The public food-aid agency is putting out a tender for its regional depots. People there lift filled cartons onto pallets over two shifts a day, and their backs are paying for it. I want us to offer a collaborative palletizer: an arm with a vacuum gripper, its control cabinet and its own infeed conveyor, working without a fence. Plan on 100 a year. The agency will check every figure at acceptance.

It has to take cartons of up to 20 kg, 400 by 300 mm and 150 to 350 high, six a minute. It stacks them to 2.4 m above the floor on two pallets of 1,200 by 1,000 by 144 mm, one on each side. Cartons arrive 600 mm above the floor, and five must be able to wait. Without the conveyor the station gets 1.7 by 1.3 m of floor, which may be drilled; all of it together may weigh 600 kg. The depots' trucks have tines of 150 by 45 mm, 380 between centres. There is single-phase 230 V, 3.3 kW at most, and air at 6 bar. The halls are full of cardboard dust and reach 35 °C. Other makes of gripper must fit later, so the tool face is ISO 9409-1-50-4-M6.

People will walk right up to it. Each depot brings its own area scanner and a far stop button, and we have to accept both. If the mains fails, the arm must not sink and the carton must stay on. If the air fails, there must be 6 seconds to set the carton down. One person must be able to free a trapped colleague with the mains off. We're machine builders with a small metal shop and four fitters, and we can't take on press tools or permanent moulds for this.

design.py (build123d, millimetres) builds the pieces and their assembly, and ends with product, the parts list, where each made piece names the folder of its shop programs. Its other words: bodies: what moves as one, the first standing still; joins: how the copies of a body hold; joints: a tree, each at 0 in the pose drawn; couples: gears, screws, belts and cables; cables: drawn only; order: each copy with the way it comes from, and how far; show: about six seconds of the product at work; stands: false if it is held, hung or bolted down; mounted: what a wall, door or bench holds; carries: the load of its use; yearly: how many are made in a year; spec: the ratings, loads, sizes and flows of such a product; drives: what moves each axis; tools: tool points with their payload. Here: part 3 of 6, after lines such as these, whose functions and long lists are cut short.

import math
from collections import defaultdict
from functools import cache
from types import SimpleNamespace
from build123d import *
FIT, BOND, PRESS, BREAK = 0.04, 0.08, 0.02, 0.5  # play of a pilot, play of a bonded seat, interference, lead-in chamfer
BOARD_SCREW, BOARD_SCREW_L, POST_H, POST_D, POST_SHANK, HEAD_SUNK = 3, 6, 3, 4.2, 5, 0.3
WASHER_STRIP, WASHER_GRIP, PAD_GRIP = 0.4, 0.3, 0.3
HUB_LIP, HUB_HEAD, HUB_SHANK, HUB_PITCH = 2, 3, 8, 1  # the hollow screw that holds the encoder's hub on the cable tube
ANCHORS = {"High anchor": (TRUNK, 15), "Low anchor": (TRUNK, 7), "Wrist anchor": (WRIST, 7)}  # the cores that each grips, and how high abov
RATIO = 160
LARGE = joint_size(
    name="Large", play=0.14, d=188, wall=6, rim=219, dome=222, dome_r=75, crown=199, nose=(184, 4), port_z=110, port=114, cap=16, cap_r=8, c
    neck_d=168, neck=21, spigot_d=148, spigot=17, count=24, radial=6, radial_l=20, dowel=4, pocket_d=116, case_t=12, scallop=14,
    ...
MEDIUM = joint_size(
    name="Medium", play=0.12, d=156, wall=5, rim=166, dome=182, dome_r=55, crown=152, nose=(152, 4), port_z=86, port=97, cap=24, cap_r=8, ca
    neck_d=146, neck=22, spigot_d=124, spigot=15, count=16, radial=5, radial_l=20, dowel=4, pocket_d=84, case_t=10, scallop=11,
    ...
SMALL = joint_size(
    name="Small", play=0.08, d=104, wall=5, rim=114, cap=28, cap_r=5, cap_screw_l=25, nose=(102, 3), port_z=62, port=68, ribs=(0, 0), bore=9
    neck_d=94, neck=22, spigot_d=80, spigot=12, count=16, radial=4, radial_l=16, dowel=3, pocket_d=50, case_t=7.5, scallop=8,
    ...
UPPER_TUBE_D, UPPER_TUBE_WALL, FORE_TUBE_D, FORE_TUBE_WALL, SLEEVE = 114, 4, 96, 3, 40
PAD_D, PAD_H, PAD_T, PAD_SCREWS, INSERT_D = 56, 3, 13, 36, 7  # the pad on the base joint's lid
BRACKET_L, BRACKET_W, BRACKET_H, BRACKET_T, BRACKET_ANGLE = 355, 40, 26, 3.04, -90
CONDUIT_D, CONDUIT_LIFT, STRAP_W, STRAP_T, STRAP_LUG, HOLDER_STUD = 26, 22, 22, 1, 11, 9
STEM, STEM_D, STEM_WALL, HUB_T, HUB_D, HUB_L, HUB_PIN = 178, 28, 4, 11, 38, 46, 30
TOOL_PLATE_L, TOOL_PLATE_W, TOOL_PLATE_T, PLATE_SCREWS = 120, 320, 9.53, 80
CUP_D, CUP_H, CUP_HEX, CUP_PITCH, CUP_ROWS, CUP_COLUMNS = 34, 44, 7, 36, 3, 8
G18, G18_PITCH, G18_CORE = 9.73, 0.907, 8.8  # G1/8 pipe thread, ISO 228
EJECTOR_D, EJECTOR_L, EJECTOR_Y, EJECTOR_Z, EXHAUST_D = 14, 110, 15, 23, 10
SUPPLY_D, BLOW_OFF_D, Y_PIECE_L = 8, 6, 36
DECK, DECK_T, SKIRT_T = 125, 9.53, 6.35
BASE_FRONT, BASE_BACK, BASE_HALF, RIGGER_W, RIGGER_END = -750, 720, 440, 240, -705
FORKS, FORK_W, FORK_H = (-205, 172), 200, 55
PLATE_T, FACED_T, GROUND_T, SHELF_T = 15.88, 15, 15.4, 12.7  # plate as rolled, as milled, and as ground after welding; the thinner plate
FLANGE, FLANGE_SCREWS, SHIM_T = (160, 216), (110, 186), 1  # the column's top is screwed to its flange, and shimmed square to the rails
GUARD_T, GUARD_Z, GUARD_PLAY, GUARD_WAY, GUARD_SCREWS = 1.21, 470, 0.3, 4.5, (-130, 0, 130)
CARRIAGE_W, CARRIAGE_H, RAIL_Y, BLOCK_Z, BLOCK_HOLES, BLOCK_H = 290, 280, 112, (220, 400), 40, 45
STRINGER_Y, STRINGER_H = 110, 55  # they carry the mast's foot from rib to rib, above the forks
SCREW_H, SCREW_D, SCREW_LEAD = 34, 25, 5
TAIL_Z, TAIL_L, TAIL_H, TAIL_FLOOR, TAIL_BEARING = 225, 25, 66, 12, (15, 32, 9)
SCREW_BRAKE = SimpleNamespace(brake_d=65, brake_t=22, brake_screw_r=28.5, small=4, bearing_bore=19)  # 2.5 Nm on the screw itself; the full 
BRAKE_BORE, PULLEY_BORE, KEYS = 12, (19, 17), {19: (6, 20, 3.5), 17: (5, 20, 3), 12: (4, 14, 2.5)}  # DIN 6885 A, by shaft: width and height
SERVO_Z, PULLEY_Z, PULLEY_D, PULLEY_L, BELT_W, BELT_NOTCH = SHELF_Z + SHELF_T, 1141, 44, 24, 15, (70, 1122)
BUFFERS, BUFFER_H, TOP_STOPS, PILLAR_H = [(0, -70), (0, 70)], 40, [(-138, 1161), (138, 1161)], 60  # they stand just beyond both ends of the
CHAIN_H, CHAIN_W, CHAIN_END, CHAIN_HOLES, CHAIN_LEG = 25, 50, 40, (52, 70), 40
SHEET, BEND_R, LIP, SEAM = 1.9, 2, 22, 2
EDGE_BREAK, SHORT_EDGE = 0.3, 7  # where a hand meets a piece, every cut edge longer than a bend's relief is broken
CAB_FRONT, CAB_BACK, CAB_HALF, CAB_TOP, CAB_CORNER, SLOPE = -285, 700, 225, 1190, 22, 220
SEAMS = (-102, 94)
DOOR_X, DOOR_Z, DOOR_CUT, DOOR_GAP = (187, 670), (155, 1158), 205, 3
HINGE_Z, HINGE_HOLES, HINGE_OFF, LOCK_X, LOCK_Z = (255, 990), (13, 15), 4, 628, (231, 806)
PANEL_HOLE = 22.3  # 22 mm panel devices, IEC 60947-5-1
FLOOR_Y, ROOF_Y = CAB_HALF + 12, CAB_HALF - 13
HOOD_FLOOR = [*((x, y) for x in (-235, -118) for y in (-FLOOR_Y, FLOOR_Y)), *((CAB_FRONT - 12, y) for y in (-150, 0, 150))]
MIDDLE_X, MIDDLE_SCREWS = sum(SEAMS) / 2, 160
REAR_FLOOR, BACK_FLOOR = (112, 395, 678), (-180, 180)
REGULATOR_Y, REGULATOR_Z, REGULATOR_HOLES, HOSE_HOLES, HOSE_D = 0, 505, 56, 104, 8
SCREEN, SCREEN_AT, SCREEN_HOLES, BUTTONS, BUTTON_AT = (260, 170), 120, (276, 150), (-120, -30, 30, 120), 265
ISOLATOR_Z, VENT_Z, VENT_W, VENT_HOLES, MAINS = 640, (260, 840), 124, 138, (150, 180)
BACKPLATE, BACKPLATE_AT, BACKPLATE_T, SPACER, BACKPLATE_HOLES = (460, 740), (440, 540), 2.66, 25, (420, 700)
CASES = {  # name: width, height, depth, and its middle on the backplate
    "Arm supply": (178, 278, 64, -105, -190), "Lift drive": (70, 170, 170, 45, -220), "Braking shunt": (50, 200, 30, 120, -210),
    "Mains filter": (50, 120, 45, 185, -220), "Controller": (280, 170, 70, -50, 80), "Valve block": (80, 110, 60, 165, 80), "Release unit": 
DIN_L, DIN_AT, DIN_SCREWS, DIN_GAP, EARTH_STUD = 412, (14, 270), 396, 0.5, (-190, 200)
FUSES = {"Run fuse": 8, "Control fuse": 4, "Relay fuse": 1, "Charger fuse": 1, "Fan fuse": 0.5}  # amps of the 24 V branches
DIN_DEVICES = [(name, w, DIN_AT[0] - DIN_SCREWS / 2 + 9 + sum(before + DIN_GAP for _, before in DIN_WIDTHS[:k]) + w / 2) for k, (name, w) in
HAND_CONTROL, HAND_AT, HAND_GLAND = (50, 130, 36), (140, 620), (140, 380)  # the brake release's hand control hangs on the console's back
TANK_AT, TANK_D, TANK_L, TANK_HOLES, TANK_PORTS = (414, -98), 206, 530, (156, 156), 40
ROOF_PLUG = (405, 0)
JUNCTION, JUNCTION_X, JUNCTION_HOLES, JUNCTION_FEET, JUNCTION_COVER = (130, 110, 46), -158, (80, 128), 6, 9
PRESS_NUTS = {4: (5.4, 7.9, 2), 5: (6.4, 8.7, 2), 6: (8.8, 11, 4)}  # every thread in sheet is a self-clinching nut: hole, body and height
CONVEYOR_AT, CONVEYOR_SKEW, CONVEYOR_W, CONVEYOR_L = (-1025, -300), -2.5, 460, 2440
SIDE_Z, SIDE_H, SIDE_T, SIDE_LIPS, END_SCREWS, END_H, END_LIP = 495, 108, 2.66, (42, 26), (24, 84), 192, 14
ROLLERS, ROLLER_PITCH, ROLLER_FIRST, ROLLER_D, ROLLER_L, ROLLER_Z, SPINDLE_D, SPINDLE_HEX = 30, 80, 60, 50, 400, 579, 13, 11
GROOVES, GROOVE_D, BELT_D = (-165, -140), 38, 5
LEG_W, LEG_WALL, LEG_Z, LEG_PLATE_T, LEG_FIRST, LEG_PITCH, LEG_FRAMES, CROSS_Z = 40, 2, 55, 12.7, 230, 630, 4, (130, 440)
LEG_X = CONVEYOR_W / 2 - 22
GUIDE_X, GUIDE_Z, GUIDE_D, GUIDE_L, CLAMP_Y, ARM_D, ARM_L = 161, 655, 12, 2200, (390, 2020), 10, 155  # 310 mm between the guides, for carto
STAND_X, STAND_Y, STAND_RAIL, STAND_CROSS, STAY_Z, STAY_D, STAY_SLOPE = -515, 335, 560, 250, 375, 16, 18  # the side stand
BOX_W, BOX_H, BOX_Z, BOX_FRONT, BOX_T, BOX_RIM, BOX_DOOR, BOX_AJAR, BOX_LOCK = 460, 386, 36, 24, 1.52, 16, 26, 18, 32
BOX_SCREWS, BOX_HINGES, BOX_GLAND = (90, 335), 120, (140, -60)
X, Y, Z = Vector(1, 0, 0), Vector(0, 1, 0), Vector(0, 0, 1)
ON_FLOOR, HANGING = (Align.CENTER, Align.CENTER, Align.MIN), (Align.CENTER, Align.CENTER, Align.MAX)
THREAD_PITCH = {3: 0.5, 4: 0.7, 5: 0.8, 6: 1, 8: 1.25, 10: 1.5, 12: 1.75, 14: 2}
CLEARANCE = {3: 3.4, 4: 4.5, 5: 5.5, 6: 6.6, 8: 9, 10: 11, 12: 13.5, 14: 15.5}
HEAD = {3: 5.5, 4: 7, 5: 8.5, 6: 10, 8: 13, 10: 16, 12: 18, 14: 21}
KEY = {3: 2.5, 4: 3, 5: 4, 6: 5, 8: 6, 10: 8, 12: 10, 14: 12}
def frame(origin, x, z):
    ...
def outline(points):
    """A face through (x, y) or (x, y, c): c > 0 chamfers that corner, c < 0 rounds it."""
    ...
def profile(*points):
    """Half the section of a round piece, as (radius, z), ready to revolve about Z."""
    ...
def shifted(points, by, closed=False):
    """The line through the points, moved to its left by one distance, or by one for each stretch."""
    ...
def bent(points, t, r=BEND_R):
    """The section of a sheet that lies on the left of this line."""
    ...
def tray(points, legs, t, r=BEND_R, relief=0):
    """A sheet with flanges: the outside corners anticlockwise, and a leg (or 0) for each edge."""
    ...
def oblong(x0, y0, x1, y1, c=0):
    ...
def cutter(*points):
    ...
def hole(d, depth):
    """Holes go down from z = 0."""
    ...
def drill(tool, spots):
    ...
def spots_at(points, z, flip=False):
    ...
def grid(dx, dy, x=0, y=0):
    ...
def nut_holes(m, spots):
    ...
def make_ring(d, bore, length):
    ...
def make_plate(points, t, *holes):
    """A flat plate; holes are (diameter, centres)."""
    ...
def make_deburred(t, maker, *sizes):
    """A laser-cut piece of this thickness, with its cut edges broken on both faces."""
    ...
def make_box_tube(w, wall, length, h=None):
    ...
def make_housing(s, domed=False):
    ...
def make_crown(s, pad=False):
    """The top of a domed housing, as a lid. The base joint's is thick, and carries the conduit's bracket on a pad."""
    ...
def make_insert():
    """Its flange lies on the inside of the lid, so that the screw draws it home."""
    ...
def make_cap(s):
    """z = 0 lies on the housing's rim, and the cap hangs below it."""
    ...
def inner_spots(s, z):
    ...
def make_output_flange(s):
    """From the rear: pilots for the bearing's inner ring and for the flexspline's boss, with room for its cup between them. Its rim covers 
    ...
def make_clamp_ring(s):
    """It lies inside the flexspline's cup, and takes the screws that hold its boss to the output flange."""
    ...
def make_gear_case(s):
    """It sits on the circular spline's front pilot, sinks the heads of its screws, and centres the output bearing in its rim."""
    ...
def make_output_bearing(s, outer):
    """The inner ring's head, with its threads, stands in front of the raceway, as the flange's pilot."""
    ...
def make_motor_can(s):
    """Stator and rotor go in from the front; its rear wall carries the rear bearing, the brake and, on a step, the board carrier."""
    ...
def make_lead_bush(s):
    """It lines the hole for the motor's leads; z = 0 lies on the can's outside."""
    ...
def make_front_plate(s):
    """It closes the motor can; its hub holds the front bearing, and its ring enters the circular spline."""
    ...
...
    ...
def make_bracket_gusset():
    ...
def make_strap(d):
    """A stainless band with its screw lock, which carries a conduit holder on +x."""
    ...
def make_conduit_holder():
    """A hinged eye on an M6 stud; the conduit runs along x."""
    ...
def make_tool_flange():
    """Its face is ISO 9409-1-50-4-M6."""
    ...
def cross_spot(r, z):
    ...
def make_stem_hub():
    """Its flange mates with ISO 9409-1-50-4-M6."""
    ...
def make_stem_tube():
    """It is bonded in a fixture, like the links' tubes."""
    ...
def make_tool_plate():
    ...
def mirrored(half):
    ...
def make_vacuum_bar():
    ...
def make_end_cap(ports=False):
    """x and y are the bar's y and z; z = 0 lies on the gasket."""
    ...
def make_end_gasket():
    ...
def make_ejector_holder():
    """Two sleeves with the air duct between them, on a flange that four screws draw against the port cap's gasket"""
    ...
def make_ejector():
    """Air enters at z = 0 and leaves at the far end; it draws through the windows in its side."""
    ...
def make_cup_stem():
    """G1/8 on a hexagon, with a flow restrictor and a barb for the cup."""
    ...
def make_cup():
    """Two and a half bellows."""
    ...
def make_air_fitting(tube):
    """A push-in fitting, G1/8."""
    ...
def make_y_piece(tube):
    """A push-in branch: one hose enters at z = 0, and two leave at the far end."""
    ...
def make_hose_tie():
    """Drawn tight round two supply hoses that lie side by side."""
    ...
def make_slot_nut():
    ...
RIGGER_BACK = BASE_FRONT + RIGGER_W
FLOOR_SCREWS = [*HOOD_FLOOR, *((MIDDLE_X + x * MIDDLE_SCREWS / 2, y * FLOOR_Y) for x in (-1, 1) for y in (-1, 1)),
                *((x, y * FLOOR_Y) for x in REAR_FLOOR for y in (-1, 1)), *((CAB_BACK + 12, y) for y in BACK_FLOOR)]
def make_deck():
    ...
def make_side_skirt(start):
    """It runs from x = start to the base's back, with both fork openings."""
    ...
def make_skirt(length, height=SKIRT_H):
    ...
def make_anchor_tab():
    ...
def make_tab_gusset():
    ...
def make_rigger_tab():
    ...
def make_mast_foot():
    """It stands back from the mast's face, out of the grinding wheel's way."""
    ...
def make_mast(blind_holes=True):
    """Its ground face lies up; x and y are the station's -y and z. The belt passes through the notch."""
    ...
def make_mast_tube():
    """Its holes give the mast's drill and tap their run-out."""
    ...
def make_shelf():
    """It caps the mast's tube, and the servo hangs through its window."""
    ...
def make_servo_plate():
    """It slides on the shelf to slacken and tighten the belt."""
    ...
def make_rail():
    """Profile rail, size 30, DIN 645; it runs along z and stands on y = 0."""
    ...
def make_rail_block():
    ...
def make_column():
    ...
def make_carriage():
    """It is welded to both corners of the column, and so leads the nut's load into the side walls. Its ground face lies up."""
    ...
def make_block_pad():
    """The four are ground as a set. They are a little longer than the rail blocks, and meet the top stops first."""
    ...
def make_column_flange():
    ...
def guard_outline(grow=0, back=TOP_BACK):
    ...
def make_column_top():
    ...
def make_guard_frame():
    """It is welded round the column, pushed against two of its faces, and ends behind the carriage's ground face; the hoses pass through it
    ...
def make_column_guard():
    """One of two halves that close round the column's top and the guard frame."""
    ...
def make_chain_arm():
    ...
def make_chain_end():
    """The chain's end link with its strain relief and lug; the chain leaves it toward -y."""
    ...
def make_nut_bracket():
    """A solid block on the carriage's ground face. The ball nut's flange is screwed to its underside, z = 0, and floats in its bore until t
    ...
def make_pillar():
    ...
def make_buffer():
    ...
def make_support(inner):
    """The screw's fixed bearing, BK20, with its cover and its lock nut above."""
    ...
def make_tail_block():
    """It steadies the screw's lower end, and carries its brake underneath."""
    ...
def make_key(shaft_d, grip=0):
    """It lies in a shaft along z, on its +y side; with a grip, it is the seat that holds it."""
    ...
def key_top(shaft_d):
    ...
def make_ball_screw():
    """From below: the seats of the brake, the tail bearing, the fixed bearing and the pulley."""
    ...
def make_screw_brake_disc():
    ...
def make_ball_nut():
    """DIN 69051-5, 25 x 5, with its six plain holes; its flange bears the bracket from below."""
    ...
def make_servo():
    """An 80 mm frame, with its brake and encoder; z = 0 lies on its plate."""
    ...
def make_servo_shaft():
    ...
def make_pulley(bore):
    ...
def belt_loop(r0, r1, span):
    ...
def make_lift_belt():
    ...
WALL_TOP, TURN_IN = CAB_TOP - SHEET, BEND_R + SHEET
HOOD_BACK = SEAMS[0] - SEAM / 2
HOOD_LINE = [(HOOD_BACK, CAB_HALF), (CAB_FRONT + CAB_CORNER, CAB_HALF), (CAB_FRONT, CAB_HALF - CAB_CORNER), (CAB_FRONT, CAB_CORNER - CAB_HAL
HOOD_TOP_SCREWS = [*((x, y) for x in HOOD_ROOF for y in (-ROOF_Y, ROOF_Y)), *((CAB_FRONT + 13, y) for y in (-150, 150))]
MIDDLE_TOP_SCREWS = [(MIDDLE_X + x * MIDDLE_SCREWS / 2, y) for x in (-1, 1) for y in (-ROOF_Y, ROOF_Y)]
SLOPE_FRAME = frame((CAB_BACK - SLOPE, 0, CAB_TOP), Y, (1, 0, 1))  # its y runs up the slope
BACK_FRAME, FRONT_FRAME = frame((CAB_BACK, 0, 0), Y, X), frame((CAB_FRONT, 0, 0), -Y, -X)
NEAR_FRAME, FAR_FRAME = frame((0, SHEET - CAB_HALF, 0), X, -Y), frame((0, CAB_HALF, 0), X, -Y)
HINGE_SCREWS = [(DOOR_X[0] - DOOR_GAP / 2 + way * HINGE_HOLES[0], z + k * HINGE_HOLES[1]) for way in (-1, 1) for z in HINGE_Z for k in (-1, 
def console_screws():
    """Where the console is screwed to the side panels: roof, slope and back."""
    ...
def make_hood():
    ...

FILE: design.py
def make_hood_skirt():
    out, half = CAB_FRONT - LIP, CAB_HALF + LIP - SHEET
    return make_plate([(HOOD_BACK, half), (out, half, -45), (out, -half, -45), (HOOD_BACK, -half), *shifted(HOOD_LINE, 8)[::-1]], SHEET, (CLEARANCE[5], HOOD_FLOOR))


MIDDLE_NUTS = [frame((x * MIDDLE_SCREWS / 2, WALL_TOP, ROOF_Y - CAB_HALF + SHEET), X, Y) for x in (-1, 1)]


def make_middle_panel():
    half = (SEAMS[1] - SEAMS[0] - SEAM) / 2
    with BuildPart() as panel:
        add(tray(oblong(-half, DECK, half, WALL_TOP), [LIP, -16, -LIP, -16], SHEET))
        for x in (-MIDDLE_SCREWS / 2, MIDDLE_SCREWS / 2):
            drill(hole(CLEARANCE[5], 3), [frame((x, DECK, FLOOR_Y - CAB_HALF + SHEET), X, -Y)])
        nut_holes(4, MIDDLE_NUTS)
    return panel.part


def door_line(grow):
    (x0, x1), (z0, z1) = DOOR_X, DOOR_Z
    return shifted([(x0, z0), (x1, z0), (x1, z1 - DOOR_CUT), (x1 - DOOR_CUT, z1), (x0, z1)], -grow, closed=True)


def rear_nuts(near):
    """Under the console's screws, on the outside of a rear panel's flanges."""
    return [p * Location((0, 0, -SHEET)) for row in console_screws() for p in row if (p.position.Y < 0) == near and p.position.X > SEAMS[1]]


def make_rear_panel(near):
    """The near one frames the door; the far one, its mirror image, carries the backplate."""
    start, way, wall = SEAMS[1] + SEAM / 2, (1 if near else -1), (NEAR_FRAME if near else FAR_FRAME)
    corners = shifted([(start, DECK), (CAB_BACK, DECK), (CAB_BACK, CAB_TOP - SLOPE), (CAB_BACK - SLOPE, CAB_TOP), (start, CAB_TOP)], [0, SHEET, SHEET, SHEET, 0], closed=True)
    with BuildPart() as panel:
        add(tray(corners, [way * leg for leg in (LIP, -LIP, -LIP, -LIP, -16)], SHEET, relief=3))
        drill(hole(CLEARANCE[5], 3), [wall.inverse() * p for p in spots_at([(x, -way * FLOOR_Y) for x in REAR_FLOOR], DECK + SHEET)])
        nut_holes(4, [wall.inverse() * p for p in rear_nuts(near)])
        if near:
            extrude(outline([(*p, -2) for p in door_line(DOOR_GAP)]), SHEET, mode=Mode.SUBTRACT)
            nut_holes(4, spots_at(HINGE_SCREWS[:6], SHEET))
        else:
            drill(hole(CLEARANCE[6], SHEET), spots_at(grid(*BACKPLATE_HOLES, *BACKPLATE_AT), SHEET))
    return panel.part


def make_door():
    return make_plate([(*p, -2) for p in door_line(0)], SHEET, (PRESS_NUTS[4][0], HINGE_SCREWS[6:]), (PANEL_HOLE, [(LOCK_X, z) for z in LOCK_Z]))


def make_door_stop():
    """A strip behind four edges of the opening, which the door closes on"""
    outer, inner, x = door_line(14), door_line(-10), DOOR_X[0] + 30
    return make_plate([(x, outer[0][1]), *outer[1:4], (x, outer[4][1]), (x, inner[4][1]), *inner[3:0:-1], (x, inner[0][1])], SHEET)


def make_door_rib():
    """A channel that keeps the door flat"""
    with BuildPart() as rib:
        extrude(Plane.XZ * bent([(-25, 18), (-25, 0), (25, 0), (25, 18)], SHEET), DOOR_Z[1] - DOOR_Z[0] - DOOR_CUT - 50, dir=Y)
    return rib.part


def make_front_roof():
    near, _, _, far = guard_outline(GUARD_WAY)
    notch = [(-SEAM / 4, near[1]), near, far, (-SEAM / 4, far[1])]
    return make_plate([(-SEAM / 4, CAB_HALF), *HOOD_LINE[1:5], (-SEAM / 4, -CAB_HALF), *notch], SHEET, (CLEARANCE[4], HOOD_TOP_SCREWS + MIDDLE_TOP_SCREWS[:2]))


def make_console():
    """Roof, slope and back in one sheet."""
    line = [(CAB_BACK + LIP - SHEET, DECK + SHEET), (CAB_BACK, DECK + SHEET), (CAB_BACK, CAB_TOP - SLOPE), (CAB_BACK - SLOPE, CAB_TOP), (SEAM / 4, CAB_TOP)]
    with BuildPart() as console:
        extrude(Plane.XZ * bent(line, SHEET), CAB_HALF, both=True)
        extrude(Plane.XY.offset(CAB_TOP) * outline(guard_outline(GUARD_WAY)), -SHEET, mode=Mode.SUBTRACT)
        extrude(SLOPE_FRAME * outline(oblong(-SCREEN[0] / 2, -SCREEN_AT - SCREEN[1] / 2, SCREEN[0] / 2, -SCREEN_AT + SCREEN[1] / 2, -3)), -SHEET, mode=Mode.SUBTRACT)
        for z in VENT_Z:
            extrude(BACK_FRAME * outline(oblong(-VENT_W / 2, z - VENT_W / 2, VENT_W / 2, z + VENT_W / 2, -3)), -SHEET, mode=Mode.SUBTRACT)
            nut_holes(4, [BACK_FRAME * p for p in spots_at(grid(VENT_HOLES, VENT_HOLES, y=z), 0)])
        drill(hole(CLEARANCE[4], 3), [p for row in console_screws() for p in row] + [SLOPE_FRAME * p for p in spots_at(grid(*SCREEN_HOLES, y=-SCREEN_AT), 0)])
        drill(hole(PANEL_HOLE, 3), [SLOPE_FRAME * Location((y, -BUTTON_AT, 0)) for y in BUTTONS] + [BACK_FRAME * p for p in spots_at([(0, ISOLATOR_Z), MAINS, HAND_GLAND], 0)] + spots_at([ROOF_PLUG], CAB_TOP))
        drill(hole(CLEARANCE[5], 3), spots_at(FLOOR_SCREWS[-2:], DECK + SHEET))
    return console.part


def case_screws(name):
    w, h, _, u, v = CASES[name]
    return [(u + way * (w / 2 - 10), v + way * (h / 2 + 7)) for way in (-1, 1)]


DIN_FIXINGS = [(DIN_AT[0] + way * DIN_SCREWS / 2, DIN_AT[1]) for way in (-1, 1)]
BACKPLATE_NUTS = [p for name in CASES for p in case_screws(name)] + DIN_FIXINGS + [EARTH_STUD]

def make_backplate():
    w, h = BACKPLATE
    return make_plate(oblong(-w / 2, -h / 2, w / 2, h / 2, -6), BACKPLATE_T, (CLEARANCE[6], grid(*BACKPLATE_HOLES)), (PRESS_NUTS[5][0], BACKPLATE_NUTS))


def make_case(name):
    """A bought unit in its case, with a fixing strip at each end."""
    w, h, depth, u, v = CASES[name]
    with BuildPart() as case:
        extrude(outline(oblong(-w / 2, -h / 2, w / 2, h / 2, -3)), depth)
        Box(w, h + 28, 2, align=ON_FLOOR)
        drill(hole(CLEARANCE[5], 2), spots_at([(x - u, y - v) for x, y in case_screws(name)], 2))
    return case.part


def make_earth_stud(welded=False):
    with BuildPart() as stud:
        with BuildSketch():
            RegularPolygon(5, 6, major_radius=False)
        extrude(amount=9)
        Cylinder(2.5, 20, align=ON_FLOOR)
        if welded:
            Cylinder(9, 1, align=ON_FLOOR)
        else:
            Cylinder(2.5, 6, align=HANGING)
    return stud.part


def make_press_nut(m):
    """Its knurled shank is pressed into the sheet, which lies below z = 0."""
    shank, body, h = PRESS_NUTS[m]
    with BuildPart() as nut:
        revolve(profile((m / 2, -1.4), (shank / 2 + PRESS, -1.4), (shank / 2 + PRESS, 0), (body / 2, 0), (body / 2, h, 0.3), (m / 2, h)), Axis.Z)
    return nut.part


def make_grommet(bore, d):
    """For a hole of d in the cabinet's sheet, which lies below z = 0."""
    r = d / 2
    with BuildPart() as grommet:
        revolve(profile((bore / 2, 1.5), (r + 2.5, 1.5, 0.5), (r + 2.5, 0), (r, 0), (r, -SHEET), (r + 2.5, -SHEET), (r + 2.5, -SHEET - 1.5, 0.5), (bore / 2, -SHEET - 1.5)), Axis.Z)
    return grommet.part


def din_section(play):
    return outline(mirrored([(13.5 + play, 0), (13.5 + play, 6.5 - play), (17.5 + play, 6.5 - play), (17.5 + play, 7.5), (12.5, 7.5), (12.5, 1)]))


def make_din_rail():
    """Top-hat rail 35 x 7.5, EN 60715."""
    with BuildPart() as rail:
        extrude(Plane.YZ * din_section(0), DIN_L / 2, both=True)
        drill(hole(CLEARANCE[5], 1), spots_at([(way * DIN_SCREWS / 2, 0) for way in (-1, 1)], 1))
    return rail.part


def make_din_device(w):
    """Its foot clips round a top-hat rail, EN 60715."""
    with BuildPart() as device:
        extrude(Plane.YZ * outline(mirrored([(17.5, 7.5), (17.5, 6.5), (16, 6.5), (16, 4), (42, 4), (42, 52), (23, 52), (23, 74)])), w / 2, both=True)
    return device.part


def make_hinge_leaf(moving):
    """The pin is the z axis; the fixed leaf lies toward -x, on the face y = HINGE_OFF."""
    way, (reach, pitch) = (1 if moving else -1), HINGE_HOLES
    with BuildPart() as leaf:
        with Locations((way * (HINGE_OFF + 9), HINGE_OFF - 1.25, 0)):
            Box(17.5, 2.5, 50)
        for z, length in [(0, 19.4)] if moving else [(-17.5, 15), (17.5, 15)]:
            with Locations((0, 0, z)):
                Cylinder(HINGE_OFF - 0.1, length)
            with Locations((way * 3, HINGE_OFF - 1.25, z)):
                Box(6, 2.5, length)
        Cylinder(2.05 if moving else 2, 50, mode=Mode.SUBTRACT if moving else Mode.ADD)
        drill(hole(CLEARANCE[4], 3), [frame((way * reach, HINGE_OFF - 2.5, k * pitch), X, -Y) for k in (-1, 0, 1)])
    return leaf.part


def make_panel_device(line, bore=0, behind=14):
    """What shows of a device in a 22 mm hole, as (radius, z), on its M22 x 1.5 neck."""
    with BuildPart() as device:
        revolve(profile((bore / 2, -behind), (11, -behind, BREAK), (11, 0), *line, (bore / 2, line[-1][1])), Axis.Z)
    return device.part


def make_panel_nut():
    with BuildPart() as nut:
        with BuildSketch():
            RegularPolygon(13.5, 6, major_radius=False)
            Circle(11, mode=Mode.SUBTRACT)
        extrude(amount=5)
    return nut.part


LOCK_DEPTH = 15


def make_lock_insert():
    with BuildPart() as insert:
        revolve(profile((0, 3.5), (7, 3.5), (7, 1), (5.97, 1), (5.97, -LOCK_DEPTH), (0, -LOCK_DEPTH)), Axis.Z)
        with Locations((0, 0, -LOCK_DEPTH)):
            Box(8, 8, 2.5, align=HANGING)
        with Locations((0, 0, 3.5)):
            Box(2, 8, 4, mode=Mode.SUBTRACT)
        with Locations((6.5, 0, -LOCK_DEPTH)):
            Box(3, 2, 2, align=ON_FLOOR)
        drill(hole(5, 10), spots_at([(0, 0)], -LOCK_DEPTH - 2.5, flip=True))
    return insert.part


def make_lock_barrel():
    with BuildPart() as barrel:
        add(make_panel_device([(13, 0), (13, 4, 1.5)], 12, LOCK_DEPTH - 0.1))
        drill(hole(14.1, 3.05), spots_at([(0, 0)], 4))
        # The quarter in which the insert's nib turns
        extrude(Plane.XY.offset(-LOCK_DEPTH) * outline([(-1.02, -1.02), (8.5, -1.02), (8.5, 8.5, -8.4), (-1.02, 8.5)]), 2.2, mode=Mode.SUBTRACT)
    return barrel.part


def make_lock_cam(grip):
    """A cranked tongue that bears so far behind the door's face."""
    with BuildPart() as cam:
        extrude(Plane.XZ * outline([(-10, -LOCK_DEPTH), (-10, -LOCK_DEPTH - 2.5), (21, -LOCK_DEPTH - 2.5), (27, -grip - 2.5), (42, -grip - 2.5), (42, -grip), (27, -grip), (21, -LOCK_DEPTH)]), 9, both=True)
        Box(8.1, 8.1, 80, mode=Mode.SUBTRACT)
    return cam.part


KNOB_SEAT, REGULATOR_PORT = Location((0, 15, 33), (-90, 0, 0)), 29


def make_regulator():
    """Filter, regulator and bowl on their bracket; z points away from the wall, y up."""
    with BuildPart() as unit:
        Box(REGULATOR_HOLES + 16, 30, 3, align=ON_FLOOR)
        with Locations((0, -12, 0)):
            Box(42, 54, 54, align=ON_FLOOR)
        bowl = profile((0, -125), (8, -125), (8, -118), (19, -118, -6), (19, -97), (18.3, -97), (18.3, -96), (19, -96), (19, -50), (20.5, -50), (20.5, -40), (19, -40), (19, -39), (0, -39))
        revolve(Location((0, 0, 33), (-90, 0, 0)) * bowl, Axis((0, 0, 33), Y))
        with BuildSketch(Plane.YZ):
            with Locations((-10, 33)):
                RegularPolygon(7, 6, major_radius=False)
        extrude(amount=REGULATOR_PORT, both=True)
        drill(hole(CLEARANCE[4], 3), spots_at([(way * REGULATOR_HOLES / 2, 0) for way in (-1, 1)], 3))
        drill(cutter((0, 1), (8.05, 1), (8.05, -5.95), (11.05, -5.95), (11.05, -10.05), (0, -10.05)), [KNOB_SEAT])
    return unit.part


def make_regulator_knob():
    with BuildPart() as knob:
        revolve(profile((0, -10), (11, -10), (11, -6), (8, -6), (8, 0.05), (20, 0.05), (20, 16, 3), (14, 16), (14, 68, 3), (0, 68)), Axis.Z)
    return knob.part


def make_screen():
    (w, h), holes = SCREEN, grid(*SCREEN_HOLES)
    with BuildPart() as screen:
        extrude(outline(oblong(-w / 2 - 16, -h / 2 - 12, w / 2 + 16, h / 2 + 12, -5)), 9)
        extrude(outline(oblong(1 - w / 2, 1 - h / 2, w / 2 - 1, h / 2 - 1, -3)), -36)
        with Locations((0, 0, 9)):
            Box(222, 132, 2, mode=Mode.SUBTRACT)
        drill(hole(4, 7.5), spots_at(holes, 0, flip=True))
    return screen.part


def make_vent(depth):
    """A louvred filter; the inlet has its fan behind."""
    w = VENT_HOLES / 2 + 8
    with BuildPart() as vent:
        extrude(outline(oblong(-w, -w, w, w, -4)), 5)
        Box(VENT_W - 3, VENT_W - 3, depth, align=HANGING)
        with Locations([(0, 12 * k) for k in range(-4, 5)]):
            Box(VENT_W - 14, 6, 2 * depth + 12, mode=Mode.SUBTRACT)
        drill(hole(CLEARANCE[4], 5), spots_at(grid(VENT_HOLES, VENT_HOLES), 5))
    return vent.part


def make_junction_box():
    """Where the conduit starts, with the vacuum switch inside: a profile on two feet, with a cover at each end."""
    length, w, h = JUNCTION
    with BuildPart() as box:
        with BuildSketch(Plane.YZ):
            with Locations((0, JUNCTION_FEET + h / 2)):
                RectangleRounded(w, h, 5)
        extrude(amount=length / 2, both=True)
        with BuildSketch(*(Plane.YZ.offset(way * (length / 2 - JUNCTION_COVER)) for way in (-1, 1))):
            with Locations((0, JUNCTION_FEET + h / 2)):
                Rectangle(w + 2, h + 2)
                RectangleRounded(w - 2, h - 2, 4, mode=Mode.SUBTRACT)
        extrude(amount=0.5, both=True, mode=Mode.SUBTRACT)
        with Locations([(way * JUNCTION_HOLES[0] / 2, 0) for way in (-1, 1)]):
            Box(14, JUNCTION_HOLES[1] + 14, 3, align=ON_FLOOR)
            Box(14, w - 12, JUNCTION_FEET, align=ON_FLOOR)
        drill(hole(CLEARANCE[5], 3), spots_at(grid(*JUNCTION_HOLES), 3))
    return box.part


TANK_FLOOR = 20
TANK_TOP = TANK_FLOOR + TANK_L + 14


def make_air_tank():
    """It stands on four legs; on top are its inlet with the check valve, its pressure switch and its outlet."""
    r, reach = TANK_D / 2, math.hypot(*TANK_HOLES) / 2
    with BuildPart() as tank:
        revolve(profile((0, TANK_FLOOR), (r, TANK_FLOOR, -70), (r, TANK_FLOOR + TANK_L, -70), (0, TANK_FLOOR + TANK_L)), Axis.Z)
        leg = Plane.XZ * outline([(r - 6, 0), (reach + 10, 0), (reach + 10, 3), (r - 2, 3), (r - 2, TANK_FLOOR + 80), (r - 6, TANK_FLOOR + 80)])
        with PolarLocations(0, 4, 45):
            add(extrude(leg, 10, both=True, mode=Mode.PRIVATE))
        with Locations([(x, 0, TANK_TOP) for x in (-TANK_PORTS, 0, TANK_PORTS)]):
            Cylinder(10, 20, align=HANGING)
        drill(hole(CLEARANCE[5], 3), spots_at(grid(*TANK_HOLES), 3))
    return tank.part


def make_hand_control():
    """The selector picks one axis; its brake lifts only while the button is held."""
    w, h, depth = HAND_CONTROL
    with BuildPart() as control:
        extrude(outline(oblong(-w / 2, -h / 2, w / 2, h / 2, -8)), depth)
        for y, r, high in ((h / 4, 14, 12), (-h / 6, 11, 5)):
            with Locations((0, y, depth)):
                Cylinder(r, high, align=ON_FLOOR)
    return control.part


def make_standoff(m, length):
    """A hexagon post, tapped through."""
    with BuildPart() as post:
        with BuildSketch():
            RegularPolygon(HEAD[m] / 2, 6, major_radius=False)
        extrude(amount=length)
        drill(hole(m, length), spots_at([(0, 0)], length))
    return post.part


# ---------------------------------------------------------------- the conveyor

ROLLER_Y = [ROLLER_FIRST + k * ROLLER_PITCH for k in range(ROLLERS)]
LEG_Y = [LEG_FIRST + k * LEG_PITCH for k in range(LEG_FRAMES)]
LEG_L, CROSS_L = SIDE_Z - LEG_Z - 2 * LEG_PLATE_T, 2 * LEG_X - LEG_W
END_X, CLAMP_X = CONVEYOR_W / 2 - 22, CONVEYOR_W / 2 - 15
BOX_BACK = LEG_FIRST - LEG_W / 2
BOX_FIXINGS = [(way * LEG_X, z) for way in (-1, 1) for z in BOX_SCREWS]
BOX_MIDDLE = BOX_Z + BOX_H / 2
PHOTOCELL_Y = 180


def inward(d, right):
    return SIDE_T - d if right else d


def rail_nuts(right):
    return ([frame((y, SIDE_H, inward(CONVEYOR_W / 2 - CLAMP_X, right)), X, Y) for y in CLAMP_Y + (PHOTOCELL_Y,) * right]
            + [frame((0, z, inward(CONVEYOR_W / 2 - END_X, right)), Y, -X) for z in END_SCREWS])


def make_side_rail(right):
    """x runs along the conveyor, y up and z to the right; both rails turn their flanges inward."""
    way, (low, high) = (1 if right else -1), SIDE_LIPS
    with BuildPart() as rail:
        add(tray(oblong(0, 0, CONVEYOR_L, SIDE_H), [-way * low, 0, -way * high, -way * 32], SIDE_T, 3, relief=0.5))
        with BuildSketch():
            with Locations([(y, ROLLER_Z - SIDE_Z) for y in ROLLER_Y]):
                RegularPolygon(SPINDLE_HEX / 2 + 0.2, 6, major_radius=False, rotation=30)
        extrude(amount=SIDE_T, mode=Mode.SUBTRACT)
        drill(hole(CLEARANCE[10], 3), [frame((y, 0, inward(CONVEYOR_W / 2 - LEG_X, right)), X, -Y) for y in LEG_Y])
        nut_holes(6, rail_nuts(right))
    return rail.part


def make_end_plate():
    """It stops the cartons; z points away from them."""
    w = CONVEYOR_W / 2
    with BuildPart() as plate:
        add(tray(oblong(-w, 0, w, END_H), [LIP, END_LIP, LIP, END_LIP], SIDE_T, 3, relief=0.5))
        drill(hole(CLEARANCE[6], SIDE_T), spots_at([(way * END_X, z) for way in (-1, 1) for z in END_SCREWS], SIDE_T))
    return plate.part


def make_roller():
    """A steel tube on its own bearings, with two grooves for the round belts; its axis is z."""
    r, end, bore = ROLLER_D / 2, ROLLER_L / 2, SPINDLE_D / 2 + 0.03
    with BuildPart() as roller:
        revolve(profile((bore, -end), (r, -end, 1.5), (r, end, 1.5), (bore, end), (bore, end - 12), (r - 8, end - 12), (r - 8, 12 - end), (bore, 12 - end)), Axis.Z)
        for z in GROOVES:
            revolve(profile((GROOVE_D / 2, z - BELT_D / 2 - 0.2), (r, z - BELT_D), (r, z + BELT_D), (GROOVE_D / 2, z + BELT_D / 2 + 0.2)), Axis.Z, mode=Mode.SUBTRACT)
    return roller.part


def make_spindle():
    """Its hexagon ends keep it from turning in the rails; they are sprung, so that a roller comes out by itself"""
    r, inside, tube = SPINDLE_D / 2, CONVEYOR_W / 2 - SIDE_T, ROLLER_L / 2 + 0.2
    with BuildPart() as spindle:
        revolve(profile((0, -inside), (r + 2, -inside), (r + 2, -tube), (r, -tube), (r, tube), (r + 2, tube), (r + 2, inside), (0, inside)), Axis.Z)
        with BuildSketch():
            RegularPolygon(SPINDLE_HEX / 2, 6, major_radius=False)
        extrude(amount=CONVEYOR_W / 2 + 2, both=True)
    return spindle.part


def make_round_belt():
    r = (GROOVE_D + BELT_D) / 2
    with BuildPart() as belt:
        with BuildSketch(Plane.XZ):
            with Locations((r, 0)):
                Circle(BELT_D / 2)
        sweep(path=belt_loop(r, r, ROLLER_PITCH))
    return belt.part


def leg_spots(heights):
    return [frame((0, -LEG_W / 2, z - LEG_Z - LEG_PLATE_T), X, -Y) for z in heights]


def make_leg(drilled_at=()):
    with BuildPart() as leg:
        add(make_box_tube(LEG_W, LEG_WALL, LEG_L))
        if drilled_at:
            drill(hole(CLEARANCE[4], LEG_W), leg_spots(drilled_at))
    return leg.part


STAND_REACH = -LEG_X - STAND_X - LEG_W + 5
STAY_L = STAND_REACH / math.cos(math.radians(STAY_SLOPE))


def make_stay():
    """A rod with both ends mitred alike."""
    with BuildPart() as stay:
        Cylinder(STAY_D / 2, 2 * STAY_L + 20)
        for z, keep in ((0, Keep.TOP), (STAY_L, Keep.BOTTOM)):
            split(bisect_by=Plane((0, 0, z), z_dir=(-math.tan(math.radians(STAY_SLOPE)), 0, 1)), keep=keep)
    return stay.part


def make_leg_plate():
    return make_plate(oblong(-LEG_W / 2, -LEG_W / 2, LEG_W / 2, LEG_W / 2, -4), LEG_PLATE_T, (10, [(0, 0)]))


def make_levelling_foot():
    with BuildPart() as foot:
        revolve(profile((0, 0), (42, 0), (42, 9, -3), (16, 22), (9, 22), (9, 30), (5, 30), (5, LEG_Z + 30, BREAK), (0, LEG_Z + 30)), Axis.Z)
    return foot.part


def make_guide_clamp():
    """A rod clamp on an M6 stud, with its knob."""
    z = GUIDE_Z - SIDE_Z - SIDE_H
    with BuildPart() as clamp:
        revolve(profile((0, -8), (3, -8), (3, 0), (8, 0), (8, z - 16), (15, z - 16, 2), (15, z + 12, 2), (6, z + 12), (6, z + 16), (17, z + 16, -3), (17, z + 26, -3), (0, z + 26)), Axis.Z)
        drill(hole(ARM_D, 34), [frame((17, 0, z), Y, X)])
    return clamp.part


def make_photocell():
    with BuildPart() as cell:
        Cylinder(3, 8, align=HANGING)
        Cylinder(6, 14, align=ON_FLOOR)
        with Locations((0, 0, 14)):
            Box(22, 13, 32, align=ON_FLOOR)
    return cell.part


def make_stand_rail():
    """Both its ends are open."""
    with BuildPart() as rail:
        add(make_box_tube(LEG_W - 10, LEG_WALL, STAND_RAIL))
        chamfer(rail.faces().filter_by(Plane.XY).edges(), EDGE_BREAK)
    return rail.part


def make_box_body():
    """z runs from the back toward the door."""
    depth = BOX_BACK - BOX_FRONT - BOX_T
    with BuildPart() as body:
        add(tray(oblong(-BOX_W / 2, -BOX_H / 2, BOX_W / 2, BOX_H / 2), [depth] * 4, BOX_T, relief=0.5))
        drill(hole(CLEARANCE[4], BOX_T), spots_at([(x, z - BOX_MIDDLE) for x, z in BOX_FIXINGS], BOX_T))
        drill(hole(PANEL_HOLE, BOX_T), spots_at([BOX_GLAND], BOX_T))
        drill(hole(CLEARANCE[4], BOX_T), spots_at(grid(*CARD_HOLES)[::3], BOX_T))
        drill(hole(CLEARANCE[4], 3), [frame((-BOX_W / 2, y, depth + BOX_T + 1 - HINGE_HOLES[0]), Y, -X) for y in BOX_HINGE_SCREWS])
    return body.part


BOX_HINGE_SCREWS = [way * BOX_HINGES + k * HINGE_HOLES[1] for way in (-1, 1) for k in (-1, 1)]
CARD_HOLES = (110, 60)


def make_box_frame():
    w, h = BOX_W / 2, BOX_H / 2
    with BuildPart() as rim:
        extrude(outline(oblong(-w, -h, w, h, -2)), BOX_T)
        extrude(outline(oblong(BOX_RIM - w, BOX_RIM - h, w - BOX_RIM, h - BOX_RIM, -5)), BOX_T, mode=Mode.SUBTRACT)
    return rim.part


def make_box_door():
    """z points outward; the face's inside lies at z = 0."""
    w, h = BOX_W / 2, BOX_H / 2 - 10
    with BuildPart() as door:
        add(tray(oblong(-w, -h, w, h), [-BOX_DOOR] * 4, BOX_T, relief=0.5))
        drill(hole(PANEL_HOLE, BOX_T), spots_at([(w - BOX_RIM - BOX_LOCK, 0)], BOX_T))
        drill(hole(CLEARANCE[4], 3), [frame((-w, y, BOX_T - BOX_DOOR - 1 + HINGE_HOLES[0]), Y, -X) for y in BOX_HINGE_SCREWS])
    return door.part


def make_roller_card():
    with BuildPart() as card:
        Box(CARD_HOLES[0] + 16, CARD_HOLES[1] + 16, 24, align=ON_FLOOR)
        drill(hole(4, 9), spots_at(grid(*CARD_HOLES)[::3], 0, flip=True))
    return card.part


# ---------------------------------------------------------------- standard fasteners


def make_screw(standard, m, length):
    """ISO 4762 cap screws, ISO 7380 button heads and ISO 10642 countersunk heads."""
    if standard == "ISO7380":
        r, h = {4: 3.8, 5: 4.75, 6: 5.25}[m], 0.55 * m
        head = [(m / 2, 0), (r, 0), (r, 0.15 * h), (0.9 * r, 0.4 * h), (0.41 * r, h)]
    else:
        head = [(m / 2, 0), (HEAD[m] / 2, 0), (HEAD[m] / 2, m, 0.1 * m)] if standard == "ISO4762" else [(m / 2, -0.62 * m), (1.12 * m, 0)]
    top, socket = head[-1][1], (1 if standard == "ISO4762" else 0.6)
    with BuildPart() as screw:
        revolve(profile((0, -length), (m / 2, -length, min(0.12 * m, 0.6)), *head, (0, top)), Axis.Z)
        with BuildSketch(Plane.XY.offset(top)):
            RegularPolygon(KEY[m] / 2 * (0.5 + socket / 2), 6, major_radius=False)
        extrude(amount=-0.55 * m * socket, mode=Mode.SUBTRACT)
    return screw.part


def make_set_screw(m, length):
    with BuildPart() as screw:
        revolve(profile((0, -length), (m / 2, -length, 0.1 * m), (m / 2, 0), (0, 0)), Axis.Z)
        with BuildSketch():
            RegularPolygon(m / 4, 6, major_radius=False)
        extrude(amount=-0.65 * m, mode=Mode.SUBTRACT)
    return screw.part


def make_nut(m, flats, h):
    with BuildPart() as nut:
        with BuildSketch():
            RegularPolygon(flats / 2, 6, major_radius=False)
            Circle(m / 2, mode=Mode.SUBTRACT)
        extrude(amount=h)
    return nut.part


def make_dowel(d, length):
    with BuildPart() as dowel:
        revolve(profile((0, 0), (d / 2, 0, d / 10), (d / 2, length, d / 10), (0, length)), Axis.Z)
    return dowel.part


def make_oring(bore, cord):
    with BuildPart() as ring:
        Torus((bore + cord) / 2, cord / 2)
    return ring.part


# ---------------------------------------------------------------- the parts list

GREY, BLACK, WHITE, STEEL_GREY, BLUE = "#a6a9ab paint", "#151617 paint", "#dcdddd paint", "#58595b paint", "#14458c paint"
ALU, STRONG_ALU, CAST, STEEL, THIN = "aluminium 6061-T6", "aluminium 7075-T6", "aluminium A356", "mild steel S235", "steel DC01"
pieces, makers = {}, {}


def made(name, material, finish, maker, *sizes, folder=None, **more):
    pieces[name] = {"folder": folder or name.lower().replace(" ", "_"), "material": material, "finish": finish, **more}
    makers[name] = (maker, sizes)


def bought(name, sold_as, finish, grams, maker, *sizes, **more):
    pieces[name] = {"bought": sold_as, **({"finish": finish} if finish else {}), **({"grams": grams} if grams else {}), **more}
    makers[name] = (maker, sizes)


@cache
def shape(name):
    maker, sizes = makers[name]
    return maker(*sizes)


def thread(d, spot, depth, male=False, pitch=None):
    """A thread that starts at a spot and runs down its z."""
    return {"male": male, "d": d, "pitch": pitch or THREAD_PITCH[d], "from": list(spot.position), "to": list((spot * Location((0, 0, -depth))).position)}


def list_joint(s):
    n, grams = s.name, s.grams
    gear, motor = f"strain wave reducer, cup-type component set, size {s.gear}, {RATIO}:1", f"frameless torque motor {s.stator_d} x {s.stack}, {s.motor}"
    brake, encoder = f"spring-applied disc brake {s.holds} Nm, 48 V 10 W", f"dual absolute magnetic encoder {s.encoder_d} mm, 20 bit, 5 V"
    bearing = f"BEARING {s.bearing}" if s is SMALL else f"ball bearing {s.bearing}-2RS, {s.bearing_bore} x {s.bearing_d} x {s.bearing_t}"
    race = f"sealed crossed roller bearing {s.race_bore} x {s.race_od} x {s.race_t}, rollers {s.roller} mm, with mounting holes, made to order"
    made(f"{n} housing", CAST, GREY, make_housing, s)
    made(f"{n} cap", "PA12", GREY, make_cap, s)
    made(f"{n} output flange", STRONG_ALU, GREY, make_output_flange, s)
    made(f"{n} clamp ring", "steel C45", "steel", make_clamp_ring, s)
    made(f"{n} gear case", STRONG_ALU, "aluminium", make_gear_case, s)
    made(f"{n} motor can", ALU, "aluminium", make_motor_can, s)
    made(f"{n} front plate", ALU, "aluminium", make_front_plate, s)
    made(f"{n} rotor shaft", "steel C45", "steel", make_rotor_shaft, s)
    made(f"{n} board carrier", ALU, "aluminium", make_board_carrier, s)
    made(f"{n} encoder hub", STRONG_ALU, "aluminium", make_encoder_hub, s)
    made(f"{n} cable tube", ALU, "aluminium", make_cable_tube, s, threads=[thread(s.hub_thread, Location((0, 0, 0), (180, 0, 0)), HUB_SHANK, pitch=HUB_PITCH)])
    made(f"{n} hub screw", "brass C360", "brass", make_hub_screw, s, threads=[thread(s.hub_thread, Location((0, 0, HUB_SHANK)), HUB_SHANK - 1.5 * HUB_PITCH, True, HUB_PITCH)])
    made(f"{n} felt ring", "felt", "dark grey felt", make_felt_ring, s)
    made(f"{n} band", "rubber EPDM", "#a6a9ab rubber", make_band, s)
    bought(f"{n} circular spline", gear, "steel", grams[0], make_circular_spline, s)
    bought(f"{n} flexspline", gear, "steel", grams[1], make_flexspline, s)
    bought(f"{n} wave generator", gear, "steel", grams[2], make_wave_generator, s)
    bought(f"{n} outer race", race, "steel", s.race_grams[0], make_output_bearing, s, True)
    bought(f"{n} inner race", race, "steel", s.race_grams[1], make_output_bearing, s, False,
           threads=[thread(s.inner_screw, p, 1.8 * s.inner_screw) for p in inner_spots(s, s.inner_top)])
    bought(f"{n} stator", motor, "copper", grams[3], make_stator, s)
    bought(f"{n} magnet ring", motor, "nickel", grams[4], make_magnet_ring, s)
    bought(f"{n} brake", brake, "blackened steel", grams[5], make_brake_body, s)
    bought(f"{n} brake disc", brake, "steel", grams[5] // 10, make_brake_disc, s)
    for ring in ("outer", "inner"):
        bought(f"{n} bearing {ring}", bearing, "steel", None, make_bearing_ring, s.bearing_bore, s.bearing_d, s.bearing_t, ring == "outer")
        bought(f"Steady {s.steady[0]} {ring}", "thin ball bearing {}-2RS, {} x {} x {}".format(*s.steady), "steel", None, make_bearing_ring, *s.steady[1:], ring == "outer")
    bought(f"{n} wave washer", f"wave washer for a {s.bearing_d} mm bearing seat, {s.washer + 1.5} free, {s.washer} fitted", "blackened steel", round(s.bearing_d ** 2 / 2600, 1), make_wave_washer, s, material="spring steel", flexible=True)
    bought(f"{n} motor ring", f"magnetic ring of the {encoder}, rotor side", "blackened steel", s.gear, make_encoder_ring, s, False)
    bought(f"{n} output ring", f"magnetic ring of the {encoder}, output side", "blackened steel", s.gear, make_encoder_ring, s, True)
    bought(f"{n} encoder reader", f"reader of the {encoder}", "blue plastic", s.gear // 2, make_encoder_reader, s)
    bought(f"{n} lead bush", f"rubber cable bush for a hole of {s.lead_d}", "black rubber", round(s.lead_d ** 3 / 4000, 2), make_lead_bush, s, material="rubber EPDM")
    bought(f"{n} mouth bush", f"nylon cable bush for a hole of {s.tube_bore:g}", "white plastic", round(s.tube_d / 32, 1), make_mouth_bush, s, material="PA6")
    bought(f"{n} V-ring", f"V-ring seal for a {s.tube_d} mm shaft", "black rubber", round(s.tube_d / 14, 1), make_v_ring, s, material="rubber NBR")
    bought(f"{n} heat pad", f"thermal gap pad {POST_H + PAD_GRIP} mm, 6 W/mK, insulating, self-adhesive", "#7f93b5 rubber", round(math.prod(s.heat_pad) / 100), make_heat_pad, s, material="silicone")


for size in (LARGE, MEDIUM, SMALL):
    list_joint(size)
bought("Board post", f"press-in spacer M3 x {POST_H}, knurled", "brass", 1, make_board_post, threads=[thread(BOARD_SCREW, Location((0, 0, POST_H)), POST_H + POST_SHANK)])
for name, (d, height) in ANCHORS.items():
    bought(name, f"cable tie mount {height} high on an M3 stud, with its tie", "black plastic", round(height / 10, 1), make_anchor, d, height, threads=[thread(BOARD_SCREW, Location(), BOARD_SCREW_L, male=True)])
made("Base housing", CAST, GREY, make_housing, LARGE, True)
made("Base lid", "PA12", GREY, make_crown, LARGE, True)
bought("Insert", "flanged threaded insert M5, knurled", "brass", 3, make_insert, threads=[thread(5, Location((0, 0, 1)), PAD_T + 0.7)])
made("Roll housing", CAST, GREY, make_housing, MEDIUM, True)
made("Roll lid", "PA12", GREY, make_crown, MEDIUM)
made("Root band", "rubber EPDM", "black rubber", make_band, MEDIUM, folder="medium_band")
made("Large drive board", "FR4", "green", make_board, LARGE)
made("Small drive board", "FR4", "green", make_board, SMALL)
made("Foot", ALU, GREY, make_foot)
made("Shoulder collar", ALU, BLACK, make_shoulder_collar)
made("Elbow collar", ALU, BLACK, make_elbow_collar)
made("Root collar", ALU, BLACK, make_root_collar)
made("Wrist collar", ALU, BLACK, make_wrist_collar)
made("Upper tube", ALU, BLACK, make_upper_tube)
made("Forearm tube", ALU, BLACK, make_forearm_tube)
made("Conduit bracket", STEEL, BLACK, make_deburred, BRACKET_T, make_conduit_bracket)
made("Bracket gusset", STEEL, BLACK, make_bracket_gusset)
bought("Base socket", "service connector with dust cap, surface mounting", "#c4c6c7 plastic", 90, make_base_socket)
for name, d in (("Upper strap", UPPER_TUBE_D), ("Forearm strap", FORE_TUBE_D), ("Stem strap", STEM_D)):
    bought(name, f"stainless band clamp {d} mm with M6 boss", "stainless steel", 80 if d > STEM_D else 45, make_strap, d, threads=[thread(6, frame((d / 2 + STRAP_LUG, 0, 0), Z, X), STRAP_LUG - 1)])
bought("Conduit holder", "conduit holder NW23 with M6 stud", "black plastic", 20, make_conduit_holder, threads=[thread(6, Location(), HOLDER_STUD, male=True)])

made("Tool flange", ALU, "aluminium", make_tool_flange)
made("Stem hub", ALU, "aluminium", make_stem_hub)
made("Stem tube", ALU, "aluminium", make_stem_tube)
made("Tool plate", ALU, "aluminium", make_deburred, TOOL_PLATE_T, make_tool_plate)
made("Vacuum bar", "aluminium 6063-T6", "aluminium", make_vacuum_bar)
made("End cap", ALU, BLUE, make_end_cap)
made("Port cap", ALU, BLUE, make_end_cap, True)
made("End gasket", "rubber NBR", "black rubber", make_end_gasket)
made("Ejector holder", "PA12", "white plastic", make_ejector_holder)
bought("Ejector", "multi-stage vacuum ejector cartridge with non-return valve, 6 bar, 70 L/min", "#2d8a4a plastic", 16, make_ejector)
bought("Ejector seal", f"ORING {EJECTOR_D - 2}x1.5", "black rubber", None, make_oring, EJECTOR_D - 2, 1.5, material="rubber NBR")
CUP = f"bellows suction cup {CUP_D} mm on a G1/8 stem with restrictor and sealing ring"
bought("Cup stem", CUP, "nickel", 7, make_cup_stem, threads=[thread(G18, Location(), 5.5, True, G18_PITCH)])
bought("Cup", CUP, "#0f5fc4 rubber", 8, make_cup, material="silicone")

for name, tube in (("Supply", SUPPLY_D), ("Blow-off", BLOW_OFF_D)):
    bought(f"{name} fitting", f"push-in fitting G1/8 for {tube} mm tube, with sealing ring", "nickel", 14, make_air_fitting, tube, threads=[thread(G18, Location(), 6, True, G18_PITCH)])
    bought(f"{name} Y-piece", f"push-in Y-piece for {tube} mm tube", "white plastic", tube + 2, make_y_piece, tube)
bought("Hose tie", "cable tie 3.6 mm", "black plastic", 0.4, make_hose_tie)
bought("Slot nut", "T-slot nut M6", "zinc steel", 7, make_slot_nut, threads=[thread(6, Location((0, 0, 5)), 5)])

RIB_L = 2 * (BASE_HALF - SKIRT_T)
made("Deck", STEEL, BLACK, make_deburred, DECK_T, make_deck)
made("Near skirt", STEEL, BLACK, make_deburred, SKIRT_T, make_side_skirt, RIGGER_BACK - SKIRT_T)
made("Far skirt", STEEL, BLACK, make_deburred, SKIRT_T, make_side_skirt, BASE_FRONT)
made("Front skirt", STEEL, BLACK, make_deburred, SKIRT_T, make_skirt, BASE_HALF - RIGGER_END - 2 * SKIRT_T)
made("Base rib", STEEL, BLACK, make_deburred, SKIRT_T, make_skirt, RIB_L)
made("Stringer", STEEL, BLACK, make_deburred, SKIRT_T, make_skirt, FORK_W, STRINGER_H)
made("Outrigger end", STEEL, BLACK, make_deburred, SKIRT_T, make_skirt, RIGGER_W)
made("Outrigger side", STEEL, BLACK, make_deburred, SKIRT_T, make_skirt, -BASE_HALF - RIGGER_END - SKIRT_T)
made("Outrigger tab", STEEL, BLACK, make_deburred, SKIRT_T, make_rigger_tab)
made("Anchor tab", STEEL, BLACK, make_deburred, SKIRT_T, make_anchor_tab)
made("Tab gusset", STEEL, BLACK, make_deburred, SKIRT_T, make_tab_gusset)

made("Mast foot", STEEL, STEEL_GREY, make_mast_foot)
made("Mast", STEEL, STEEL_GREY, make_mast)
made("Mast tube", STEEL, STEEL_GREY, make_mast_tube)
made("Shelf", STEEL, STEEL_GREY, make_shelf)
made("Servo plate", STEEL, "zinc steel", make_servo_plate)
made("Column", STEEL, BLACK, make_column)
made("Carriage", STEEL, BLACK, make_carriage)
made("Column flange", STEEL, BLACK, make_column_flange)
made("Column top", STEEL, BLACK, make_deburred, FACED_T, make_column_top)
made("Block pad", STEEL, "blackened steel", make_block_pad)
made("Nut bracket", ALU, "aluminium", make_nut_bracket)
made("Tail block", ALU, "aluminium", make_tail_block)
made("Guard frame", STEEL, BLACK, make_guard_frame)
made("Chain arm", STEEL, BLACK, make_chain_arm)
made("Column guard", THIN, WHITE, make_deburred, GUARD_T, make_column_guard)
made("Pillar", ALU, "aluminium", make_pillar)
GUIDE, BALL_SCREW, SUPPORT = "profile rail guide, size 30, 1000 long", f"ball screw {SCREW_D} x {SCREW_LEAD} with flanged nut", "fixed bearing unit BK20 with lock nut"
SERVO = "servo motor 80 mm, 220 V 750 W 2.4 Nm, with brake and absolute encoder"
bought("Buffer", f"rubber buffer 30 x {BUFFER_H} on an M8 stud", "black rubber", 45, make_buffer, threads=[thread(8, Location(), 10, male=True)])
bought("Shim", f"laminated shim washer 10.5 x 28 x {SHIM_T}, peels by 0.05", "stainless steel", 4, make_ring, 28, 10.5, SHIM_T)
bought("Rail", GUIDE, "steel", 4400, make_rail)
bought("Rail block", GUIDE, "steel", 880, make_rail_block, threads=[thread(8, frame((x, BLOCK_H, z), X, Y), 11) for x, z in grid(BLOCK_HOLES, BLOCK_HOLES)])
bought("Ball screw", BALL_SCREW, "steel", 3200, make_ball_screw)
bought("Ball nut", BALL_SCREW, "steel", 380, make_ball_nut)
bought("Support housing", SUPPORT, "blackened steel", 1100, make_support, False)
bought("Support bearing", SUPPORT, "steel", 200, make_support, True)
for ring in ("outer", "inner"):
    bought(f"Tail bearing {ring}", "BEARING 6002", "steel", None, make_bearing_ring, *TAIL_BEARING, ring == "outer")
bought("Servo", SERVO, "black paint", 3200, make_servo)
bought("Servo shaft", SERVO, "steel", 260, make_servo_shaft)
for name, bore in zip(("Servo", "Screw"), PULLEY_BORE):
    bought(f"{name} pulley", f"timing pulley HTD 5M, 28 teeth, bore {bore} with keyway", "aluminium", 90, make_pulley, bore, threads=[thread(6, cross_spot(PULLEY_D / 2, 0), PULLEY_D / 2 - key_top(bore) - 0.3)])
for name, bore in zip(("Servo", "Screw", "Brake"), (*PULLEY_BORE, BRAKE_BORE)):
    bought(f"{name} key", "parallel key DIN 6885 A {0} x {0} x {1}".format(*KEYS[bore]), "steel", None, make_key, bore, material="steel C45")
bought("Set screw M6x8", "ISO4026 M6x8", None, None, make_set_screw, 6, 8)
LIFT_BRAKE = "spring-applied disc brake 2.5 Nm, 24 V 12 W, with keyed hub"
bought("Screw brake", LIFT_BRAKE, "blackened steel", 420, make_brake_body, SCREW_BRAKE)
bought("Screw brake disc", LIFT_BRAKE, "steel", 60, make_screw_brake_disc)
bought("Chain end", f"end bracket with strain relief of an energy chain {CHAIN_H} x {CHAIN_W}, R 100, 750 long", "black plastic", 35, make_chain_end)
bought("Lift belt", f"timing belt HTD 560-5M-{BELT_W}", "black rubber", 35, make_lift_belt, material="rubber")

made("Hood", THIN, WHITE, make_deburred, SHEET, make_hood)
made("Hood skirt", THIN, WHITE, make_deburred, SHEET, make_hood_skirt)
made("Middle panel", THIN, WHITE, make_deburred, SHEET, make_middle_panel)
made("Door panel", THIN, WHITE, make_deburred, SHEET, make_rear_panel, True)
made("Far panel", THIN, WHITE, make_deburred, SHEET, make_rear_panel, False)
made("Door", THIN, WHITE, make_deburred, SHEET, make_door)
made("Door stop", THIN, WHITE, make_door_stop)
made("Door rib", THIN, WHITE, make_door_rib)
made("Front roof", THIN, WHITE, make_deburred, SHEET, make_front_roof)
made("Console", THIN, WHITE, make_deburred, SHEET, make_console)
made("Backplate", "galvanised steel DX51D", "zinc steel", make_backplate)
bought("Backplate post", f"hexagon spacer M6 x {SPACER}, female", "zinc steel", 12, make_standoff, 6, SPACER, threads=[thread(6, Location((0, 0, SPACER)), SPACER)])
for name, sold_as, finish, grams in (("Arm supply", "power supply 230 V to 48 V 3000 W", "aluminium", 4000), ("Lift drive", "servo drive 230 V 750 W with safe torque off", "dark grey plastic", 1500),
                                     ("Braking shunt", "braking chopper 52 V with 300 W resistor", "aluminium", 700), ("Mains filter", "mains filter 250 V 20 A", "nickel", 500),
                                     ("Controller", "robot controller 24 V 40 W with field bus and I/O", "black paint", 2500), ("Valve block", "valve block, two 2/2 solenoid valves 24 V 3 W, 8 bar: supply normally open, blow-off normally shut", "aluminium", 600),
                                     ("Release unit", "brake release unit with 24 V 2 Ah NiMH battery and charger; fused outputs 48 V 2 A and 24 V 2 A behind diodes", "dark grey plastic", 950)):
    bought(name, sold_as, finish, grams, make_case, name)
bought("Earth stud", "earth stud M5 with ring lug and lock washer", "brass", 9, make_earth_stud, threads=[thread(5, Location(), 6, male=True)])
bought("Weld stud", "flanged earth stud M5 for welding, with ring lug, lock washer and nut", "copper", 9, make_earth_stud, True)
for m, (_, body, h) in PRESS_NUTS.items():
    bought(f"Press nut M{m}", f"self-clinching nut M{m}, knurled", "zinc steel", round(body * body * h / 200, 1), make_press_nut, m, threads=[thread(m, Location((0, 0, h)), h + 1.4)])
bought("Hose grommet", f"grommet for {HOSE_D} mm in a hole of {HOSE_D + 4}", "black rubber", 1, make_grommet, HOSE_D, HOSE_D + 4, material="rubber EPDM")
bought("Air tank", "air reservoir 15 L, 10 bar, with inlet check valve and pressure switch 24 V, 5.5 bar", "#14458c paint", 7500, make_air_tank)
bought("Hand control", "hand control 24 V with axis selector, hold-to-run button, holding magnet and 4 m of coiled lead", "yellow plastic", 260, make_hand_control)
bought("Top-hat rail", "top-hat rail 35 x 7.5", "zinc steel", 135, make_din_rail)
for (name, w, _), sold_as in zip(DIN_DEVICES, ("terminal block 6 mm2 with earth terminals, rail clip", "circuit breaker 2-pole C16, rail clip", *["contactor 4-pole 25 A with mirror contact, coil 24 V, rail clip"] * 2,
                                               "two-channel safety relay 24 V, three inputs, instant and delayed contacts, rail clip", "power supply 230 V to 24 V 360 W, rail clip",
                                               *(f"fuse terminal with fuse {amps} A for 24 V DC, rail clip" for amps in FUSES.values()),
                                               "fuse terminal with fuse 2 A for 48 V DC, rail clip", "fuse holder 22 x 58 with fuse 63 A for 48 V DC, rail clip")):
    bought(name, sold_as, "light grey plastic", 8 * w, make_din_device, w)
HINGE, LOCK = "butt hinge 50 x 44, stainless", "quarter-turn cam lock with friction O-ring"
NECK = lambda behind=14: [thread(22, Location(), behind, True, 1.5)]
bought("Hinge fixed", HINGE, "stainless steel", 28, make_hinge_leaf, False)
bought("Hinge moving", HINGE, "stainless steel", 22, make_hinge_leaf, True)
bought("Lock barrel", LOCK, "chrome", 30, make_lock_barrel, threads=NECK())
bought("Lock insert", LOCK, "blackened steel", 15, make_lock_insert, threads=[thread(5, Location((0, 0, -LOCK_DEPTH - 2.5), (180, 0, 0)), 10)])
bought("Door cam", "lock cam 42 mm, grip 4", "zinc steel", 20, make_lock_cam, 2 * SHEET)
bought("Box cam", "lock cam 42 mm, grip 30", "zinc steel", 24, make_lock_cam, BOX_DOOR + 2 + BOX_T)
bought("Panel nut", "lock nut M22 x 1.5", "nickel", 9, make_panel_nut, threads=[thread(22, Location((0, 0, 5)), 5, pitch=1.5)])
bought("Stop button", "emergency stop button 22 mm, two break contacts", "red plastic", 70, make_panel_device, [(15, 0), (15, 14), (20, 14), (20, 26, -6)], 0, 45, threads=NECK(45))
